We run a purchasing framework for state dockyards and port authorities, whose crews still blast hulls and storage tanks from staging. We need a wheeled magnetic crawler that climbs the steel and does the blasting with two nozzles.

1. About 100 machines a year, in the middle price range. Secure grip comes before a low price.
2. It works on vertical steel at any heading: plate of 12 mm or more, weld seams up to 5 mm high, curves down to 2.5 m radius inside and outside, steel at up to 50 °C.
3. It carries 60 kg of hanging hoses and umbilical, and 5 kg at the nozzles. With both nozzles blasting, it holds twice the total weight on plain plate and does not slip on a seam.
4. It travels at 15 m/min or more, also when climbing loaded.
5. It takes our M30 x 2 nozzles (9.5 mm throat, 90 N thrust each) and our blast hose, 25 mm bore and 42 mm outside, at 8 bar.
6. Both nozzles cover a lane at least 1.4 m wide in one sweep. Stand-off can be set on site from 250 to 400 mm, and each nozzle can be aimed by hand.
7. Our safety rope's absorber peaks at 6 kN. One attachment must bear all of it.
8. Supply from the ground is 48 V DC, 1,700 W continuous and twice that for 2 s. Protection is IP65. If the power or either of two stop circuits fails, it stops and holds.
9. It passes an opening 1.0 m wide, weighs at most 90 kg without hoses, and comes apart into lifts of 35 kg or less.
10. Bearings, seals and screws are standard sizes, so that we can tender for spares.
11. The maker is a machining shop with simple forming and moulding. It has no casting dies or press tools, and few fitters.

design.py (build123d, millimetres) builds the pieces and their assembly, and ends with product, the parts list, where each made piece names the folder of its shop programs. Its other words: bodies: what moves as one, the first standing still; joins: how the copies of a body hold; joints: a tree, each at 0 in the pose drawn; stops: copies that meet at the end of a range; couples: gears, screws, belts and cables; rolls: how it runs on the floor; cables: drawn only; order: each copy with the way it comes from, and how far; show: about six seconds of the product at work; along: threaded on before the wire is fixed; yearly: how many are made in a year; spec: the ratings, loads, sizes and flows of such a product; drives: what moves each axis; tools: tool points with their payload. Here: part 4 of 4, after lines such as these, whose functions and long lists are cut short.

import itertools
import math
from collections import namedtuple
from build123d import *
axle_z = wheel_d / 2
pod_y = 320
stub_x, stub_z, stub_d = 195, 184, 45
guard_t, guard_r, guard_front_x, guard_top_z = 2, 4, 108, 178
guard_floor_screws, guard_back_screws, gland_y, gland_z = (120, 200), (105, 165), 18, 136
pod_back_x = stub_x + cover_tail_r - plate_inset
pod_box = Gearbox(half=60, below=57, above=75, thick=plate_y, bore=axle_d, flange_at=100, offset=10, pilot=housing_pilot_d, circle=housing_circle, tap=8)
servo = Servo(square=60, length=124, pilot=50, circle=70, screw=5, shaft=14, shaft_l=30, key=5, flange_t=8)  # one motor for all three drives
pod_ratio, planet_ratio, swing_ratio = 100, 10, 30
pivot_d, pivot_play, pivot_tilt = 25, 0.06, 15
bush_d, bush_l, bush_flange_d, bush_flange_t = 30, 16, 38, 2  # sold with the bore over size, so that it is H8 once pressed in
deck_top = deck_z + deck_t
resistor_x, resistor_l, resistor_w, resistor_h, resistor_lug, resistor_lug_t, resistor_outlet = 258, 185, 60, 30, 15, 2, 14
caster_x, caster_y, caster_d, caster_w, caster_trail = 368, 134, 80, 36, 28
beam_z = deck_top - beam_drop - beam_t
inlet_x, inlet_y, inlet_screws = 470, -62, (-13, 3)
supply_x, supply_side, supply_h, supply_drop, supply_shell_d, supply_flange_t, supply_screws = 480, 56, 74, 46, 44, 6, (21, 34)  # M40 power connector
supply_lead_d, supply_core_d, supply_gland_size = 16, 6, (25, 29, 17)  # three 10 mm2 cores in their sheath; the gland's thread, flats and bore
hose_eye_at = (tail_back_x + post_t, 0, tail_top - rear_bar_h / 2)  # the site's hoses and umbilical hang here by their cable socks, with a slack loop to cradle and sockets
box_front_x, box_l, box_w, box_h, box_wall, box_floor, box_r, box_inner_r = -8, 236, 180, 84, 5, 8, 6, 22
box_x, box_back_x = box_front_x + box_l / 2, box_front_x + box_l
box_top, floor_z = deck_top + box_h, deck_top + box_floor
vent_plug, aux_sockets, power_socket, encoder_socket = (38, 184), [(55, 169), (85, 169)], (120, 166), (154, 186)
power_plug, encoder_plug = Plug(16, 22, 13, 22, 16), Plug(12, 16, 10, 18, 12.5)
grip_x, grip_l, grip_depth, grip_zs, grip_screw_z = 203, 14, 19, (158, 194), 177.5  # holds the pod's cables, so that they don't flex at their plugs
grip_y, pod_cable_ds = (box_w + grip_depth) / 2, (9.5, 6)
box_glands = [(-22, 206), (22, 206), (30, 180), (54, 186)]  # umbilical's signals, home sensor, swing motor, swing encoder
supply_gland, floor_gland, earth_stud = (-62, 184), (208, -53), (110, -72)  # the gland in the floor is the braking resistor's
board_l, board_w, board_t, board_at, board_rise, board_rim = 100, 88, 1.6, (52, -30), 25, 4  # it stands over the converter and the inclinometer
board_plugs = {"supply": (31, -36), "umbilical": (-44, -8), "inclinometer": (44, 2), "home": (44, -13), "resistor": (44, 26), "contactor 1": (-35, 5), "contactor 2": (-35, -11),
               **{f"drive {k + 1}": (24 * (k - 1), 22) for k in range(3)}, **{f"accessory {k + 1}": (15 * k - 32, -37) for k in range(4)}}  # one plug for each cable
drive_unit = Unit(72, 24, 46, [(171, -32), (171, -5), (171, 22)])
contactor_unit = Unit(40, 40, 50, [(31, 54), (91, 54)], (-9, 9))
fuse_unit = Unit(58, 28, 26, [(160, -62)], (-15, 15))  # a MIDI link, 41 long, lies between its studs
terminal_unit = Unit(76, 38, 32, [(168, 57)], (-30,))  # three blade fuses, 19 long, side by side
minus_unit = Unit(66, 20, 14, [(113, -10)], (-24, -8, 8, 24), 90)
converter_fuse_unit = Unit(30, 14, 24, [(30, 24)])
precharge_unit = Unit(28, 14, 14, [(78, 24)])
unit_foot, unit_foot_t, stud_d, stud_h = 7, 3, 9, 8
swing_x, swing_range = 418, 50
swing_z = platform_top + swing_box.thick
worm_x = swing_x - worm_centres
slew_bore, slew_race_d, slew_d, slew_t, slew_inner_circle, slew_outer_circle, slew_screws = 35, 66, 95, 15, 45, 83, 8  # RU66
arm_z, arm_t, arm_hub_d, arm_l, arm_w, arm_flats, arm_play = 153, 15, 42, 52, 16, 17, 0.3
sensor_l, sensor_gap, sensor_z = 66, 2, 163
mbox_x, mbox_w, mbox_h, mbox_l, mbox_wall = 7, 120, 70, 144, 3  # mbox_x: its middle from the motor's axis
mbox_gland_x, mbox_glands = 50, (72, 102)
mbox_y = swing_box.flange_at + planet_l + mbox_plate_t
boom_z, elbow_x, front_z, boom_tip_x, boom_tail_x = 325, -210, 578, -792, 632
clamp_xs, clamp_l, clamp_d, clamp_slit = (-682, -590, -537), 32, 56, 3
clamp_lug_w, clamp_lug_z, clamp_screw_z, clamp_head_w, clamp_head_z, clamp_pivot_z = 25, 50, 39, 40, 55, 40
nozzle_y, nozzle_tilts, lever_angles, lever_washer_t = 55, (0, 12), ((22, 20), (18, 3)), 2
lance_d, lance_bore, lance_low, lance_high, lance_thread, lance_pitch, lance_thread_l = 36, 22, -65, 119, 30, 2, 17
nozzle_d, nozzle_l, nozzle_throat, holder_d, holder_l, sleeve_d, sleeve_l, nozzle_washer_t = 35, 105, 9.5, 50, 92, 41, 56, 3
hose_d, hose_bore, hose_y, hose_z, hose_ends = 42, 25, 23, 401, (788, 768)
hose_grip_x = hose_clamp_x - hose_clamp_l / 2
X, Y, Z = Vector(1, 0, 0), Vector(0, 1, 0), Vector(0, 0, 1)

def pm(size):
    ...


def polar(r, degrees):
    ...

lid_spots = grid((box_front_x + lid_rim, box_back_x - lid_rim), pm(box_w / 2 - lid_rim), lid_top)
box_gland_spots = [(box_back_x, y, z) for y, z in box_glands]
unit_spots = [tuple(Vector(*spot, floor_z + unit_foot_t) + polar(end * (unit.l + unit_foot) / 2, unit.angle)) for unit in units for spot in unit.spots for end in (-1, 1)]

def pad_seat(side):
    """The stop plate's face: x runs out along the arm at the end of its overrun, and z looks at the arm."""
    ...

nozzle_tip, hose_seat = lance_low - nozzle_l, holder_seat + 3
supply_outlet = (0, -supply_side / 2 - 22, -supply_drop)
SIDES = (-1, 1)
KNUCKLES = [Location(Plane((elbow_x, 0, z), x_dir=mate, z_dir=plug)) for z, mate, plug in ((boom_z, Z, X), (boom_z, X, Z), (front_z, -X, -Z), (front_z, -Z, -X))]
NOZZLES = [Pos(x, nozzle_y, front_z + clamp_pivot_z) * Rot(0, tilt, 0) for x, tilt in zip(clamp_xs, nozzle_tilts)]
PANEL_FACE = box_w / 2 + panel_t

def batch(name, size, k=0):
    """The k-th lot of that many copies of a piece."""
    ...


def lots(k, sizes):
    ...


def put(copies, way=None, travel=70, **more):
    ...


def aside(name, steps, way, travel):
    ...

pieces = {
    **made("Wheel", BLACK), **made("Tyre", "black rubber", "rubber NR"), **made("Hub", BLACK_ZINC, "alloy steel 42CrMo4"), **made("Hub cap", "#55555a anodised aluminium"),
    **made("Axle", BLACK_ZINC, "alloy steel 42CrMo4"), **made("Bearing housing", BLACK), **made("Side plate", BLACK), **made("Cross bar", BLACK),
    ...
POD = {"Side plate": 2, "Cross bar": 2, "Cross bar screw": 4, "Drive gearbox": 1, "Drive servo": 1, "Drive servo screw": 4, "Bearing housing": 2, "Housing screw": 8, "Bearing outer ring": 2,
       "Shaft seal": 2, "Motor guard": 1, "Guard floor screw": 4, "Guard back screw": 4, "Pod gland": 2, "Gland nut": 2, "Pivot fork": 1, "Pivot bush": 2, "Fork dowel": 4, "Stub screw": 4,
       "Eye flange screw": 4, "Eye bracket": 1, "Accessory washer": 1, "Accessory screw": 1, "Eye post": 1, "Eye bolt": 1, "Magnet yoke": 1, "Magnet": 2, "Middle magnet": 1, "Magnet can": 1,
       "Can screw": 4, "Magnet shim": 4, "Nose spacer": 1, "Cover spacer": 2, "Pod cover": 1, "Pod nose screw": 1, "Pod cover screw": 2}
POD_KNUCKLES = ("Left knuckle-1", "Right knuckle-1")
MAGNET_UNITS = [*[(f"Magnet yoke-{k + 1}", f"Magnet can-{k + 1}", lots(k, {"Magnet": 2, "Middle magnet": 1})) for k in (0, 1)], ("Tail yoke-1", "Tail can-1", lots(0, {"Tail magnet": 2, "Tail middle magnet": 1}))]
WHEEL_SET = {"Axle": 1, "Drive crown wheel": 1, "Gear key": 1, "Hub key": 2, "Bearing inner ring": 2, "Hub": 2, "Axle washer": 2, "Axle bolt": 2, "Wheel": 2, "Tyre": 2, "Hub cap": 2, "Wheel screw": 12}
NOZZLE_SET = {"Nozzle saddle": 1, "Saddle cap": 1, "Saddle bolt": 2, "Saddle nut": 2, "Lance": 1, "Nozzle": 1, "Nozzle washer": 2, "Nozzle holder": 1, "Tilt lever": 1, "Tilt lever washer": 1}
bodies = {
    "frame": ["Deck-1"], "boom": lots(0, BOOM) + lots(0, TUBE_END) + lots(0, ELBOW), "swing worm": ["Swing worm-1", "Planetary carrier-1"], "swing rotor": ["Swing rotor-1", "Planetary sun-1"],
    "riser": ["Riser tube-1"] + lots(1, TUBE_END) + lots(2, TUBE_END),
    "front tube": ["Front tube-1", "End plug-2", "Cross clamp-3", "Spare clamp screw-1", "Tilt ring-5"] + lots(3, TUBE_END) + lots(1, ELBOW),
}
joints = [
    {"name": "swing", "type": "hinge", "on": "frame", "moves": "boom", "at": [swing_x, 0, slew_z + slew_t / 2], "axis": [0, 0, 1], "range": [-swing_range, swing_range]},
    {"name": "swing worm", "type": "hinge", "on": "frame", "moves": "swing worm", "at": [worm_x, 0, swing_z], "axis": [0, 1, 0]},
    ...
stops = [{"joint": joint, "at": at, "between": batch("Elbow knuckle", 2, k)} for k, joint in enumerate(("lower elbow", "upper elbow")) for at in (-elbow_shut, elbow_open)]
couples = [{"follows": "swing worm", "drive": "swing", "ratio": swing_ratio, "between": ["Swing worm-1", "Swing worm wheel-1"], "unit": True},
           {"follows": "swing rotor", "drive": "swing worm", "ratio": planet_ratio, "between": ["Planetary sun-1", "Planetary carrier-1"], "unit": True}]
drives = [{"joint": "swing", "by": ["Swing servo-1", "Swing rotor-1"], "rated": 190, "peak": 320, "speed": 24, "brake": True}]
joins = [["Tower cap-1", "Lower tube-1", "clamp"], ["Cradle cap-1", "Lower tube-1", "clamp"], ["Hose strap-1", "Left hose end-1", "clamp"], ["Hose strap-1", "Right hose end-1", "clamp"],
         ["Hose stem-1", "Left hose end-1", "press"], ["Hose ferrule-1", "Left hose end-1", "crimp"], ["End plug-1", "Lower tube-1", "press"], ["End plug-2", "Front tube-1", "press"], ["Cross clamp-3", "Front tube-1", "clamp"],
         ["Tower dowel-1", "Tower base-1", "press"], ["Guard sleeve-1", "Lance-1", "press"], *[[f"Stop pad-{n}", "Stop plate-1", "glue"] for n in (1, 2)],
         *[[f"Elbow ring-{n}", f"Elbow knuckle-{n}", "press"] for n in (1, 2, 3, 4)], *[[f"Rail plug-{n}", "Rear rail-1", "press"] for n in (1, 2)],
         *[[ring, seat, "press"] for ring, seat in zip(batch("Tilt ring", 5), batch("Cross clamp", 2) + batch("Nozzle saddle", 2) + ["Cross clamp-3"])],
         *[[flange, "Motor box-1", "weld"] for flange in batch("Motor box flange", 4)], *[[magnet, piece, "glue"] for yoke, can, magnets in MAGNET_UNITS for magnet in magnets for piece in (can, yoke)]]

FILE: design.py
# The cross clamps also slide along the front tube, and each lance is clamped at any height between its saddle and cap (bolts at 2 N m).
# Both settings stay as drawn here, and roll and tilt end where neighbours meet at this spacing
roll_ranges, tilt_ranges = ((-181, 56), (-21, 17)), ((-7, 20), (-20, 7))

for k, (hand, side) in enumerate(zip(("left", "right"), SIDES)):
    n, pod, y = k + 1, f"{hand} pod", side * pod_y
    bodies.update({pod: lots(k, POD), f"{hand} wheels": lots(k, WHEEL_SET), f"{hand} rotor": [f"Drive rotor-{n}", f"Drive pinion-{n}"],
                   f"{hand} caster": [f"Caster fork-{n}"], f"{hand} caster wheel": [f"Caster wheel-{n}"]})
    joints += [
        {"name": f"{hand} tilt", "type": "hinge", "on": "frame", "moves": pod, "at": [stub_x, y, stub_z], "axis": [1, 0, 0], "range": [-pivot_tilt, pivot_tilt], "holds_by": "load"},
        {"name": f"{hand} drive", "type": "hinge", "on": pod, "moves": f"{hand} wheels", "at": [0, y, axle_z], "axis": [0, 1, 0]},
        {"name": f"{hand} rotor", "type": "hinge", "on": pod, "moves": f"{hand} rotor", "at": [pod_box.flange_at, y, axle_z + pod_box.offset], "axis": [1, 0, 0]},
        {"name": f"{hand} swivel", "type": "hinge", "on": "frame", "moves": f"{hand} caster", "at": [caster_x, side * caster_y, beam_z - 11], "axis": [0, 0, 1]},
        {"name": f"{hand} caster wheel", "type": "hinge", "on": f"{hand} caster", "moves": f"{hand} caster wheel", "at": [caster_x + caster_trail, side * caster_y, caster_d / 2], "axis": [0, 1, 0]},
    ]
    stops += [{"joint": f"{hand} tilt", "at": at, "between": [f"Pivot fork-{n}", f"Pod stub-{n}"]} for at in pm(pivot_tilt)]
    couples.append({"follows": f"{hand} rotor", "drive": f"{hand} drive", "ratio": pod_ratio, "between": [f"Drive pinion-{n}", f"Drive crown wheel-{n}"], "unit": True})
    drives.append({"joint": f"{hand} drive", "by": [f"Drive servo-{n}", f"Drive rotor-{n}"], "rated": 115, "peak": 230, "speed": 174, "brake": True})
    joins += [[f"Knuckle cap-{n}", f"Pod stub-{n}", "clamp"], [f"Pin circlip-{n}", f"Pivot pin-{n}", "snap"], *[[piece, f"Pivot fork-{n}", "press"] for piece in lots(k, {"Pivot bush": 2, "Fork dowel": 4})],
              [f"Nose spacer-{n}", f"Cross bar-{2 * k + 1}", "press"], [f"Nose spacer-{n + 2}", "Nose bar-1", "press"]]
    for m in (2 * k + 1, 2 * k + 2):
        joins += [[f"Tyre-{m}", f"Wheel-{m}", "overmould"], [f"Shaft seal-{m}", f"Bearing housing-{m}", "press"], [f"Bearing inner ring-{m}", f"Axle-{n}", "press"],
                  [f"Cover spacer-{m}", f"Side plate-{m}", "press"]]

for k, name in enumerate(("front", "rear")):
    n = k + 1
    bodies.update({f"{name} clamp": [f"Cross clamp-{n}", f"Roll lever-{n}", f"Tilt ring-{n}"], f"{name} nozzle": lots(k, NOZZLE_SET) + [f"Tilt ring-{n + 2}"] + ["Guard sleeve-1"] * (k == 0)})
    joints += [
        {"name": f"{name} nozzle roll", "type": "hinge", "on": "front tube", "moves": f"{name} clamp", "at": [clamp_xs[k], 0, front_z], "axis": [1, 0, 0], "range": list(roll_ranges[k]),
         "holds_by": [f"Cross clamp-{n}", "Front tube-1"]},
        {"name": f"{name} nozzle tilt", "type": "hinge", "on": f"{name} clamp", "moves": f"{name} nozzle", "at": [clamp_xs[k], clamp_head_w / 2, front_z + clamp_pivot_z], "axis": [0, 1, 0],
         "range": list(tilt_ranges[k]), "holds_by": [f"Tilt ring-{n + 2}", f"Tilt ring-{n}"]},
    ]


# ---------------------------------------------------------------- order of assembly
def magnet_steps(k):
    """A screw jig guides the pole blocks into the can's ends, presses the middle one in between them, lets the yoke down, and holds all four until the epoxy has cured."""
    yoke, can, magnets = MAGNET_UNITS[k]
    steps = [put(can), *[put(magnet, Z) for magnet in magnets], put(yoke, Z), put(batch("Magnet shim", 4, k), Z)]
    return [*aside(f"magnets {k + 1}", steps, -Z, 70), put(batch("Can screw", 4, k), -Z)]


def pivot_steps(k):
    n, side = k + 1, SIDES[k]
    return [put(f"Pivot fork-{n}"), *[put(bush, path=[[-end * (bush_l + 1), 0, 0], [-end * (bush_l + 1), -side * 70, 0]]) for bush, end in zip(batch("Pivot bush", 2, k), SIDES)],
            *[put(batch("Fork dowel", 2, 2 * k + j), Y * way) for j, way in enumerate(SIDES)], put(f"Pod stub-{n}", Y * -side, 90), put(f"Pivot pin-{n}", -X, 90),
            put(f"Pin circlip-{n}", X, 10), put(f"Pin set screw-{n}", Y * side)]


def pod_steps(k):
    n, side = k + 1, SIDES[k]
    ends = [(2 * k + j, 2 * k + j + 1, Y * way) for j, way in enumerate(SIDES)]
    steps = [put([f"Drive gearbox-{n}", f"Drive crown wheel-{n}", f"Drive pinion-{n}"]), *aside(f"axle {n}", [put(f"Axle-{n}"), put(f"Gear key-{n}", Z)], -Y, 160),
             put([f"Drive servo-{n}", f"Drive rotor-{n}"], X), put(batch("Drive servo screw", 4, k), X, 170)]
    for j, m, out in ends:
        steps += [put(f"Side plate-{m}", out, 170), *aside(f"housing {m}", [put(f"Bearing housing-{m}"), put([f"Bearing inner ring-{m}", f"Bearing outer ring-{m}"], -out), put(f"Shaft seal-{m}", out)], out, 70),
                  put(batch("Housing screw", 4, j), out), *[put(batch("Cross bar", 2, k), -out, 150), *aside(f"pivot {n}", pivot_steps(k), -out, 270)] * (j == 2 * k), put(batch("Cross bar screw", 2, j), out),
                  put(f"Cover spacer-{m}", out)]
    steps += [
        *aside(f"guard {n}", [put(f"Motor guard-{n}"), put(batch("Pod gland", 2, k), X), put(batch("Gland nut", 2, k), -X)], X, 170),
        put(batch("Guard floor screw", 4, k), -Z), put(batch("Guard back screw", 4, k), X), put(batch("Stub screw", 4, k), Y * -side, 170),
        *aside(f"eye {n}", [put(f"Eye bracket-{n}"), put(f"Eye post-{n}", Z), put(f"Eye bolt-{n}", Z), put(f"Accessory washer-{n}", Y * side), put(f"Accessory screw-{n}", Y * side)], Y * side, 70),
        put(batch("Eye flange screw", 4, k), Y * side, 80), put(f"Nose spacer-{n}", -X), put(f"Pod cover-{n}", Z, 260), put(f"Pod nose screw-{n}", -X)]
    for j, m, out in ends:
        steps += [put(f"Pod cover screw-{m}", out), put(f"Hub key-{m}", Z, 160), put(f"Hub-{m}", out), put(f"Axle washer-{m}", out), put(f"Axle bolt-{m}", out),
                  *aside(f"wheel {m}", [put(f"Wheel-{m}"), put(f"Tyre-{m}", out)], out, 120), put(f"Hub cap-{m}", out), put(batch("Wheel screw", 6, j), out)]
    return steps + magnet_steps(k)


def tube_end_steps(k):
    plug, mate, face = (Plane(KNUCKLES[k]).z_dir, Plane(KNUCKLES[k]).x_dir, Plane(KNUCKLES[k]).y_dir)
    return [*aside(f"elbow knuckle {k + 1}", [put(f"Elbow knuckle-{k + 1}"), put(f"Elbow ring-{k + 1}", face)], -plug, 70), put(batch("Tube bolt", 2, k), -mate), put(batch("Tube nut", 2, k), mate)]


def nozzle_steps(k):
    n, up = k + 1, Plane(NOZZLES[k]).z_dir
    steps = [put(f"Lance-{n}"), *[put("Guard sleeve-1", up, 90)] * (k == 0), put(f"Nozzle washer-{2 * k + 1}", -up), put(f"Nozzle-{n}", -up), put(f"Nozzle washer-{2 * k + 2}", up), put(f"Nozzle holder-{n}", up),
             put(f"Nozzle saddle-{n}", -Y), put(f"Saddle cap-{n}", Y), put(batch("Saddle bolt", 2, k), -Y), put(batch("Saddle nut", 2, k), Y), put(f"Tilt ring-{n + 2}", -Y)]
    return [*aside(f"nozzle {n}", steps, Y, 70), put(f"Tilt lever washer-{n}", -Y), put(f"Tilt lever-{n}", -Y)]


box_steps = [
    put("Enclosure-1"), put(batch("Servo drive", 3) + batch("Contactor", 2) + ["Fuse-1", "Terminal block-1", "Minus bar-1", "Converter fuse-1", "Inclinometer-1", "Converter-1", "Precharge resistor-1"], Z, 90),
    put(batch("Switchgear screw", len(unit_spots)), Z, 90), put("Earth lug-1", Z, 90), put("Earth lug screw-1", Z, 90),
    put(batch("Board spacer", 4), Z, 90), put("Controller board-1", Z, 90), put(batch("Board screw", 4), Z, 90), put(batch("Box gland", 4) + ["Supply gland-1"], X), put("Floor gland-1", -Z),
    *[step for k, side in enumerate(SIDES) for step in (put(f"Panel seal-{k + 1}", Y * side), put(f"Connector panel-{k + 1}", Y * side), put(batch("Panel screw", 4, k), Y * side),
                                                        put(batch("Accessory socket", 2, k) + lots(k, {"Power socket": 1, "Encoder socket": 1, "Vent plug": 1}), Y * side),
                                                        put(lots(k, {"Power plug": 1, "Encoder plug": 1, "Cable grip": 1}), Y * side), put(f"Cable grip screw-{k + 1}", Y * side))],
    put("Lid seal-1", Z), put("Lid-1", Z), put(batch("Lid screw", len(lid_spots)), Z)]
swing_steps = [
    put(["Swing gearbox-1", "Swing worm wheel-1", "Swing worm-1"]), put("Slewing seat-1", Z), put(batch("Slewing seat screw", 4), Z),
    put(["Slewing outer ring-1", "Slewing inner ring-1"], Z), put(batch("Slewing ring screw", slew_screws), Z),
    *aside("swing shaft", [put("Swing shaft-1"), put("Swing key-1", Y)], Z, 130), put(batch("Flange screw", slew_screws), Z),
    put(["Planetary case-1", "Planetary carrier-1", "Planetary sun-1"], Y), put("Motor plate-1", Y), put(["Swing servo-1", "Swing rotor-1"], Y), put(batch("Swing servo screw", 4), Y, 220),
    *aside("motor box", [put("Motor box-1"), put(batch("Motor box flange", 2), -Y), put(batch("Motor box flange", 2, 1), Y), put(batch("Motor gland", 2), -Z),
                         put(batch("Gland nut", 2, 2), path=[[0, 0, 12], [0, 90, 12]])], Y, 140), put(batch("Motor plate screw", 8), -Y, 30), put("Motor box cap-1", Y), put(batch("Motor cap screw", 8), Y),
    put("Platform-1", -Z), put(batch("Gearbox screw", 4), -Z), put("Stop arm-1", -Z), put("Stop arm washer-1", -Z), put("Stop arm screw-1", -Z), put("Home sensor-1", -X), put("Sensor nut-1", -X)]
order = [
    put("Deck-1"), put("Nose bar-1", -Z), put(batch("Nose bar screw", 2), Z), put(list(POD_KNUCKLES), Z), put(batch("Knuckle front bolt", 2), -Z), put("Cross beam-1", -Z), put(batch("Knuckle foot bolt", 4), Z),
    put("Tail plate-1", Z), put(batch("Tail plate washer", 4), Z), put(batch("Tail plate screw", 2) + batch("Cross beam screw", 2), Z),
    *aside("caster beam", [put("Caster beam-1"), put(batch("Beam spacer", 4), Z)], -Z, 70), put(batch("Beam screw", 4), -Z), put("Umbilical socket-1", -Z), put(batch("Umbilical socket screw", 2), -Z),
    put("Supply socket-1", -Z), put(batch("Supply socket screw", 4), -Z, 90),
    *[put([f"Caster race-{n}", f"Caster fork-{n}", f"Caster wheel-{n}"], -Z) for n in (1, 2)],
    *aside("stop plate", [put("Stop plate-1"), *[put(f"Stop pad-{k + 1}", pad_seat(side).z_dir, 15) for k, side in enumerate(SIDES)]], Z, 70), put(batch("Stop plate screw", 4), -Z),
    *aside("control box", box_steps, Z, 100), put(batch("Enclosure screw", 4), -Z), put("Braking resistor-1", -Z), put(batch("Resistor screw", 2), -Z),
    *aside("swing drive", swing_steps, Z, 100), put(batch("Platform screw", 4), Z, 150),
    put("Rear bar-1", X), put(batch("Rear bar screw", 4), X), put("Hose eye-1", X), put("Left post-1", -Y), put(batch("Post screw", 2), -Y), put("Right post-1", Y), put(batch("Post screw", 2, 1), Y),
    put("Rear rail-1", X), put(batch("Rail bolt", 2), -X, 40), put(batch("Rail nut", 2), X), put(batch("Rail plug", 2), -Z),
    *[step for k, side in enumerate(SIDES) for step in (*aside(f"pod {k + 1}", pod_steps(k), Y * side, 120), put(f"Stub bolt-{k + 1}", Z, 110), put(f"Stub nut-{k + 1}", -Z),
                                                        put(f"Knuckle cap-{k + 1}", Z), put(batch("Knuckle screw", 4, k), Z))],
    put(batch("Magnet post", 4), -Z), *magnet_steps(2), put(batch("Nose spacer", 2, 1), -X), put("Control cover-1", Z, 160), put(batch("Cover top screw", 2), Z), put(batch("Cover front screw", 2), -X),
    *aside("tower base", [put("Tower base-1"), put("Tower dowel-1", -Z)], Z, 70), put(batch("Tower foot screw", 4), Z),
    *aside("lower tube", [put("Lower tube-1"), put("Boom collar-1", X, 280), put("Collar screw-1", -Z), put("End plug-1", X), *tube_end_steps(0)], Z, 70),
    put("Tower cap-1", Z), put(batch("Tower bolt", 4), Z),
    *[put(nut, path=[[0, 0, -9], [0, side * 30, -9]]) for nut, side in zip(batch("Tower nut", 4), SIDES * 2)],
    *aside("riser", [put("Riser tube-1"), *tube_end_steps(1), *tube_end_steps(2)], -Y, 70), put("Elbow nut-1", Y), put("Elbow bolt-1", -Y),
    *aside("front tube", [put("Front tube-1"), *tube_end_steps(3), put("End plug-2", -X), put("Cross clamp-3", -X, 280), put("Spare clamp screw-1", Y), put("Tilt ring-5", -Y),
                          put("Cross clamp-2", -X, 230), put("Roll lever-2", -Y), put("Cross clamp-1", -X, 140), put("Roll lever-1", -Y), put(batch("Tilt ring", 2), Y)], Y, 90),
    put("Elbow nut-2", Y), put("Elbow bolt-2", -Y), *nozzle_steps(1), *nozzle_steps(0),
    *aside("cradle", [put("Hose cradle-1"), put(batch("Earth screw", 2), -X)], Z, 70), put("Cradle cap-1", -Z), put(batch("Cradle screw", 2), -Z),
    put(["Left hose end-1", "Right hose end-1"], Z), put("Hose ferrule-1", X), put("Hose stem-1", X), put("Hose strap-1", Z), put(batch("Wing screw", 2), Z),
]


# ---------------------------------------------------------------- hoses and cables
def cable(d, *stations, finish="black rubber"):
    """Stations are (body, point) or (body, point, direction). Without a direction the cable runs on the arc through its neighbours; without a body it hangs free there."""
    points, through = [Vector(station[1]) for station in stations], []
    for k, (body, _, *way) in enumerate(stations):
        way = Vector(way[0]) if way else sum((leg / leg.length ** 2 for leg in (points[k + 1] - points[k], points[k] - points[k - 1])), Vector())
        through += [[body, list(points[k]), list(way.normalized())]] * bool(body)
    return {"d": d, "finish": finish, "through": through}


def lead(d, *stations, finish="black rubber"):
    """A cable that stays on the frame; a station is a point or (point, direction)."""
    return cable(d, *[("frame", *station) if len(station) == 2 else ("frame", station) for station in stations], finish=finish)


def hoop(d, start, end, top, finish="red plastic"):
    """A cable in the control box, from one unit's top to another's; where it has several cores they are drawn as one"""
    return lead(d, (start, Z), (((start[0] + end[0]) / 2, (start[1] + end[1]) / 2, top), (end[0] - start[0], end[1] - start[1], 0)), (end, -Z), finish=finish)


def top_of(unit, k=0, dx=0, dy=0):
    return unit.spots[k][0] + dx, unit.spots[k][1] + dy, floor_z + unit.h


def on_stud(unit, n=0, k=0):
    """The top of a terminal, for a right-angle lug."""
    return tuple(Vector(top_of(unit, k, *polar(unit.studs[n], unit.angle))) + Z * stud_h)


def at_stud(unit, n, way, k=0):
    """The flank of a terminal, for a straight lug that points that way."""
    return tuple(Vector(on_stud(unit, n, k)) - Z * stud_h / 2 + way * stud_d / 2)


def board_plug(name):
    return board_at[0] + board_plugs[name][0], board_at[1] + board_plugs[name][1], floor_z + board_rise + board_t


def behind(socket, side):
    return (socket[0], side * (PANEL_FACE - 7), socket[1]), Y * -side


def hose(k, name, arch, span, sag):
    """One hose is drawn as this length, which flexes, and a piece for the end that the cradle grips"""
    holder = Plane(NOZZLES[k])
    return cable(hose_d, *[(f"{name} nozzle", holder.from_local_coords((0, 0, z)), holder.z_dir) for z in (hose_seat, lance_high + holder_l)],
                 *[("front tube", point) for point in arch], *[(None, point) for point in span], *[("boom", point) for point in sag], ("boom", (hose_grip_x, (hose_y, -hose_y)[k], hose_z), X))


def pod_cable(k, j, loop):
    hand, side = ("left", "right")[k], SIDES[k]
    (x, z), plug, y = (power_socket, encoder_socket)[j], (power_plug, encoder_plug)[j], side * (pod_y + (gland_y, -gland_y)[j])
    return cable(pod_cable_ds[j], ("frame", (x + plug.reach, side * (PANEL_FACE + plug.axis), z), X), *[("frame", (grip_x + end, side * grip_y, z), X) for end in pm(grip_l / 2)],
                 ("frame", (250, side * 102, z + 6)), *[("frame", point) for point in loop],
                 (f"{hand} pod", (pod_back_x + guard_t + 25, y, gland_z), -X), (f"{hand} pod", (pod_box.flange_at + servo.length, y, gland_z), -X))


def swing_cable(j, d, low):
    x, y, (gland_x, gland_y_, gland_z_) = worm_x + mbox_gland_x, mbox_y + mbox_glands[j], box_gland_spots[2 + (1 - j)]
    return lead(d, ((worm_x + servo.square / 2, y, swing_z - 8), X), ((x, y, swing_z - 28), -Z), ((x, y, swing_z - mbox_h / 2 - 25), -Z), ((x - 32, y, low), -X), ((345, y - 4, low), -X),
                ((306 + 10 * j, 165, low + 8), -Y), ((296 + 6 * j, gland_y_ + 46, gland_z_ - 22), (-0.2, -1, 0.4)), ((gland_x + 25, gland_y_, gland_z_), -X), ((gland_x - box_wall, gland_y_, gland_z_), -X),
                *([((drive_back, gland_y_, gland_z_), -X)] if j else [((drive_back - 12, drive_unit.spots[2][1] + drive_unit.w / 2, gland_z_), -Y)]))


drive_front, drive_back = (drive_unit.spots[0][0] + x for x in pm(drive_unit.l / 2))
drive_flank = drive_unit.spots[0][1] - drive_unit.w / 2
supply_end, signal_end = ((box_back_x - 10, *supply_gland), -X), ((140, *box_glands[0]), -X)  # where the sheaths end in the box
resistor_end = ((*floor_gland, floor_z), Z)
# Rails: 48 V from the ground unit, 35 A with all three motors at their rating and 68 A with all at their peak (2 s), by 10 mm2 cores through the 70 A supply socket, the slow 50 A fuse
#        and two 100 A contactors in series to the fuse block, and back by the minus bar; each drive has a 25 A fuse and a 4 mm2 pair of its own.
#        24 V, 4 A from the converter (5 A fuse, ahead of the contactors) to the controller board; there 5 V, 3.3 V, and 24 V behind resetting fuses for the accessory sockets and the stop channels.
# Left and right drive servo (11 A, 22 A peak): servo drives 1 and 2, power socket, 9.5 mm power cable with the brake pair; encoder: the same drives, 6 mm cable.
# Swing servo (11 A, 22 A peak): servo drive 3, 7 mm power cable with the brake pair; encoder: drive 3, 5 mm cable.
# Braking resistor: drive 1's chopper, 7 mm cable, whose second pair takes its thermal switch to the board; if that opens, the controller ends the descent on the brakes.
# Three brakes (24 V, 0.4 A each): low-side switches on the board, fed there through both stop relays in series. The blast valve is switched on the ground, by the safety relay and the handset.
# Home sensor: board input, 5 mm cable. Inclinometer, drives and handset: CAN from the board. There is no fan: the drives shed their heat into the box's floor.
# Stop button, on the handset: it trips the ground unit's safety relay, which shuts the blast valve, lets the drives ramp down for 0.3 s, and then opens two channels in the umbilical.
#        Each channel carries only the 30 mA of a force-guided relay on the board, which loses 0.4 V in 50 m of 0.25 mm2 cores. Relay 1 feeds contactor 1, one safe-torque-off input
#        of every drive, and relay 2; that feeds contactor 2, the other input, and the brakes. So either channel alone takes the torque off and sets all brakes, and the board reads both.
#        The safety relay resets only by its button, and only through the mirror contacts of both relays and both contactors in series.
#        Contactor 1 charges the drives through the precharge resistor; a second later the board closes contactor 2 across it. The umbilical's earth core ends on its own screw in the box.
cables = [
    hose(0, "front", [(-685, 55, 930), (-683, 55, 1006), (-660, 56, 1078), (-600, 58, 1120), (-504, 60, 1116), (-396, 62, 1070), (-313, 64, 996), (-240, 66, 875)], [(-183, 66, 752), (-104, 64, 618)],
         [(14, 58, 494), (148, 50, 426), (289, 42, 401), (432, 32, 399)]),
    hose(1, "rear", [(-531, 52, 900), (-514, 48, 960), (-486, 42, 1009), (-439, 35, 1039), (-381, 28, 1040), (-317, 20, 1008), (-255, 12, 942), (-183, 0, 827)], [(-107, -10, 707)],
         [(17, -18, 573), (154, -22, 487), (301, -23, 436), (455, -23, 408)]),
    pod_cable(0, 0, [(308, -148, 178), (332, -236, 164), (316, -314, 144)]), pod_cable(0, 1, [(306, -142, 191), (328, -222, 176), (310, -286, 148)]),
    pod_cable(1, 0, [(292, 138, 182), (301, 205, 184), (306, 270, 174), (303, 320, 152)]), pod_cable(1, 1, [(285, 133, 195), (297, 200, 197), (300, 250, 186), (298, 286, 156)]),
    swing_cable(0, 5, 134), swing_cable(1, 7, 130),
    lead(supply_lead_d, (Vector(supply_x, 0, deck_top) + supply_outlet, -Y), ((440, -103, 112), (-1, -0.25, 0.6)), ((388, -101, 143), (-1, 0.2, 0.5)), ((320, -80, 172), (-1, 0.35, 0.33)),
         ((box_back_x + 25, *supply_gland), -X), supply_end),
    lead(7, ((inlet_x - 32, inlet_y - 8, deck_top - 12), -X), ((396, -76, 139), (-1, -0.05, 0.65)), ((322, -68, 192), (-1, 0.55, 0.5)), ((box_back_x + 25, *box_glands[0]), -X), signal_end),
    lead(5, ((swing_x - arm_l - sensor_gap - sensor_l, 0, sensor_z), -X), ((275, 11, 184), (-0.3, 0.42, 0.85)), ((box_back_x + 25, *box_glands[1]), -X), ((200, *box_glands[1]), -X),
         ((126, 0, 208), (-0.7, -0.7, -0.1)), (board_plug("home"), -Z)),
    lead(7, ((resistor_x + resistor_outlet, -resistor_l / 2, 81), -Y), ((240, -128, 81), -X), ((floor_gland[0], -88, 82), Y), ((*floor_gland, deck_top - 25), Z), resistor_end),
    lead(3, resistor_end, ((drive_back - 14, drive_flank, 168), (-0.6, 0.8, 0)), finish="white plastic"),
    lead(2.5, resistor_end, ((206, -49, 186), Z), ((180, -46, 211), -X), ((120, -16, 212), (-0.8, 0.6, 0)), (board_plug("resistor"), -Z), finish="white plastic"),
    lead(4, signal_end, ((44, -38, 200), -X), (board_plug("umbilical"), -Z)),
    lead(supply_core_d, supply_end, (at_stud(fuse_unit, 1, X), -X), finish="red plastic"),
    lead(supply_core_d, (at_stud(fuse_unit, 0, -X), -X), ((100, -58, 200), (-1, 0.2, 0.5)), ((32, -12, 208), (-0.4, 1, 0)), (at_stud(contactor_unit, 0, -Y), Y), finish="red plastic"),
    lead(supply_core_d, (at_stud(contactor_unit, 1, X), X), (at_stud(contactor_unit, 0, -X, 1), X), finish="red plastic"),
    lead(supply_core_d, (at_stud(contactor_unit, 1, X, 1), X), (on_stud(terminal_unit), (0.6, 0, -0.8)), finish="red plastic"),
    lead(supply_core_d, supply_end, ((160, -54, 197), (-1, 0.15, 0.05)), (on_stud(minus_unit), -Z), finish="black plastic"),
    lead(supply_core_d, supply_end, ((152, -71, 195), -X), ((*earth_stud, floor_z + 5), -Z), finish="green plastic"),
    *[hoop(4, top_of(terminal_unit, dx=22 - 12 * k, dy=6), top_of(drive_unit, k, 19 - 12 * k, (-8, 0, 0)[k]), 219 - 4 * k) for k in range(3)],
    *[hoop(4, on_stud(minus_unit, k + 1), top_of(drive_unit, k, -26, (-4, -4, 0)[k]), 207, "black plastic") for k in range(3)],
    *[hoop(2.5, on_stud(contactor_unit, n, 1), top_of(precharge_unit, dx=dx), 218) for n, dx in enumerate(pm(10))],
    hoop(2.5, on_stud(contactor_unit), top_of(converter_fuse_unit, dx=-13), 218), lead(2.5, ((28, 17, 156), -Y), ((28, -35, 156), -Y), finish="red plastic"),
    lead(2.5, ((103, -40, 155), -X), ((83, -42, 155), -X), finish="black plastic"),
    lead(2.5, ((78, -65, 155), -Y), ((95, -81, 169), (0.5, -0.1, 1)), ((93, -73, 190), (-0.8, 0.6, 0)), (board_plug("supply"), -Z), finish="red plastic"),
    lead(2.5, ((82, -10, 156), X), ((106, -10, 176), Z), ((102, -19, 187), (-0.5, -0.9, 0)), (board_plug("inclinometer"), -Z), finish="blue plastic"),
    *[hoop(3, board_plug(f"contactor {k + 1}"), top_of(contactor_unit, k, 2, -13), 219, "yellow plastic") for k in (0, 1)],
    *[hoop(4, board_plug(f"drive {k + 1}"), top_of(drive_unit, k, -16), 218 - 2 * k, "blue plastic") for k in range(3)],
    lead(5, behind(power_socket, -1), ((power_socket[0], drive_unit.spots[0][1] - 21, power_socket[1]), Y), ((drive_front, drive_unit.spots[0][1] - 1, power_socket[1]), (1, 0.3, 0))),
    lead(4, behind(encoder_socket, -1), ((encoder_socket[0], drive_flank, encoder_socket[1]), Y)),
    lead(5, behind(power_socket, 1), ((power_socket[0], drive_unit.spots[1][1] + 20, power_socket[1] + 10), -Y), ((drive_front, drive_unit.spots[1][1], power_socket[1] + 10), (1, -0.3, 0))),
    lead(4, behind(encoder_socket, 1), ((encoder_socket[0] + 7, 34, 200), (0, -1, 0.2)), (top_of(drive_unit, 1, -8, 4), (0, -0.7, -0.7))),
    *[lead(2.5, behind((x, z), -1), ((x - 3, -78, 180), (-0.4, 0.3, 1)), ((x - 22 - 8 * k, -72, 192), (-1, 0.2, 0)), (board_plug(f"accessory {k + 1}"), -Z)) for k, (x, z) in enumerate(aux_sockets)],
    *[lead(2.5, behind((x, z), 1), ((x + 2 - 5 * k, 78, 183), (-0.3 * k, -0.2, 1)), ((57 + 12 * k, 50, 210), -Y), ((45 + 22 * k, -40, 198), -Y), (board_plug(f"accessory {k + 3}"), -Z)) for k, (x, z) in enumerate(aux_sockets)],
]

product = {
    "name": "Magnetic wall-climbing blasting crawler with a twin-nozzle swing boom",
    "yearly": 100,
    "pieces": pieces,
    "bodies": bodies,
    "joins": joins,
    "joints": joints,
    "stops": stops,
    "couples": couples,
    "drives": drives,
    "tools": [{"on": "Nozzle-1", "at": [clamp_xs[0], nozzle_y, front_z + clamp_pivot_z + nozzle_tip], "payload_kg": 5},  # hose and grit that hang on the boom's end
              {"on": "Hose eye-1", "at": list(Vector(hose_eye_at) + X * 22), "payload_kg": 60}],  # hoses and umbilical that hang below it on a wall
    "rolls": {"along": [-1, 0, 0], "wheels": [["left drive", "Tyre-1", "Tyre-2"], ["right drive", "Tyre-3", "Tyre-4"], ["left caster wheel", "Caster wheel-1"], ["right caster wheel", "Caster wheel-2"]]},
    "cables": cables,
    "order": order,
    # The elbows are set by hand to bring the nozzles down to their stand-off; then the boom sweeps, and the crawler steps back at each end of the stroke.
    "show": [{"move": {"lower elbow": 80, "upper elbow": 80}, "seconds": 1.2}, {"move": {"swing": swing_range}, "seconds": 1}, {"move": {"roll": -120}, "seconds": 0.6},
             {"move": {"swing": -swing_range}, "seconds": 1.8}, {"move": {"roll": -240}, "seconds": 0.6}, {"move": {"swing": 0}, "seconds": 1}],
    "spec": {"grams": 80000, "volts": 48, "watts": 1700, "ip": 65,
             "loads": [{"on": "Nozzle-1", "newtons": 90, "way": [0, 0, 1]},  # a nozzle's thrust
                       *[{"on": eye, "newtons": 6000, "way": [1, 0, 0]} for eye in batch("Eye bolt", 2)],  # a skew fall, in which one leg of the bridle takes all 6 kN of the rope's energy absorber
                       {"on": "Hose eye-1", "newtons": 600, "way": [1, 0, 0]}, {"on": "Hose cradle-1", "newtons": 600, "way": [1, 0, 0]}],  # the payload on a wall, and if its sock slips
             "flows": [{"of": "air", "bar": 8, "in": list((place * Pos(0, 0, hose_seat)).position), "out": list((place * Pos(0, 0, nozzle_tip + 3)).position), "bore": 9} for place in NOZZLES]},
}
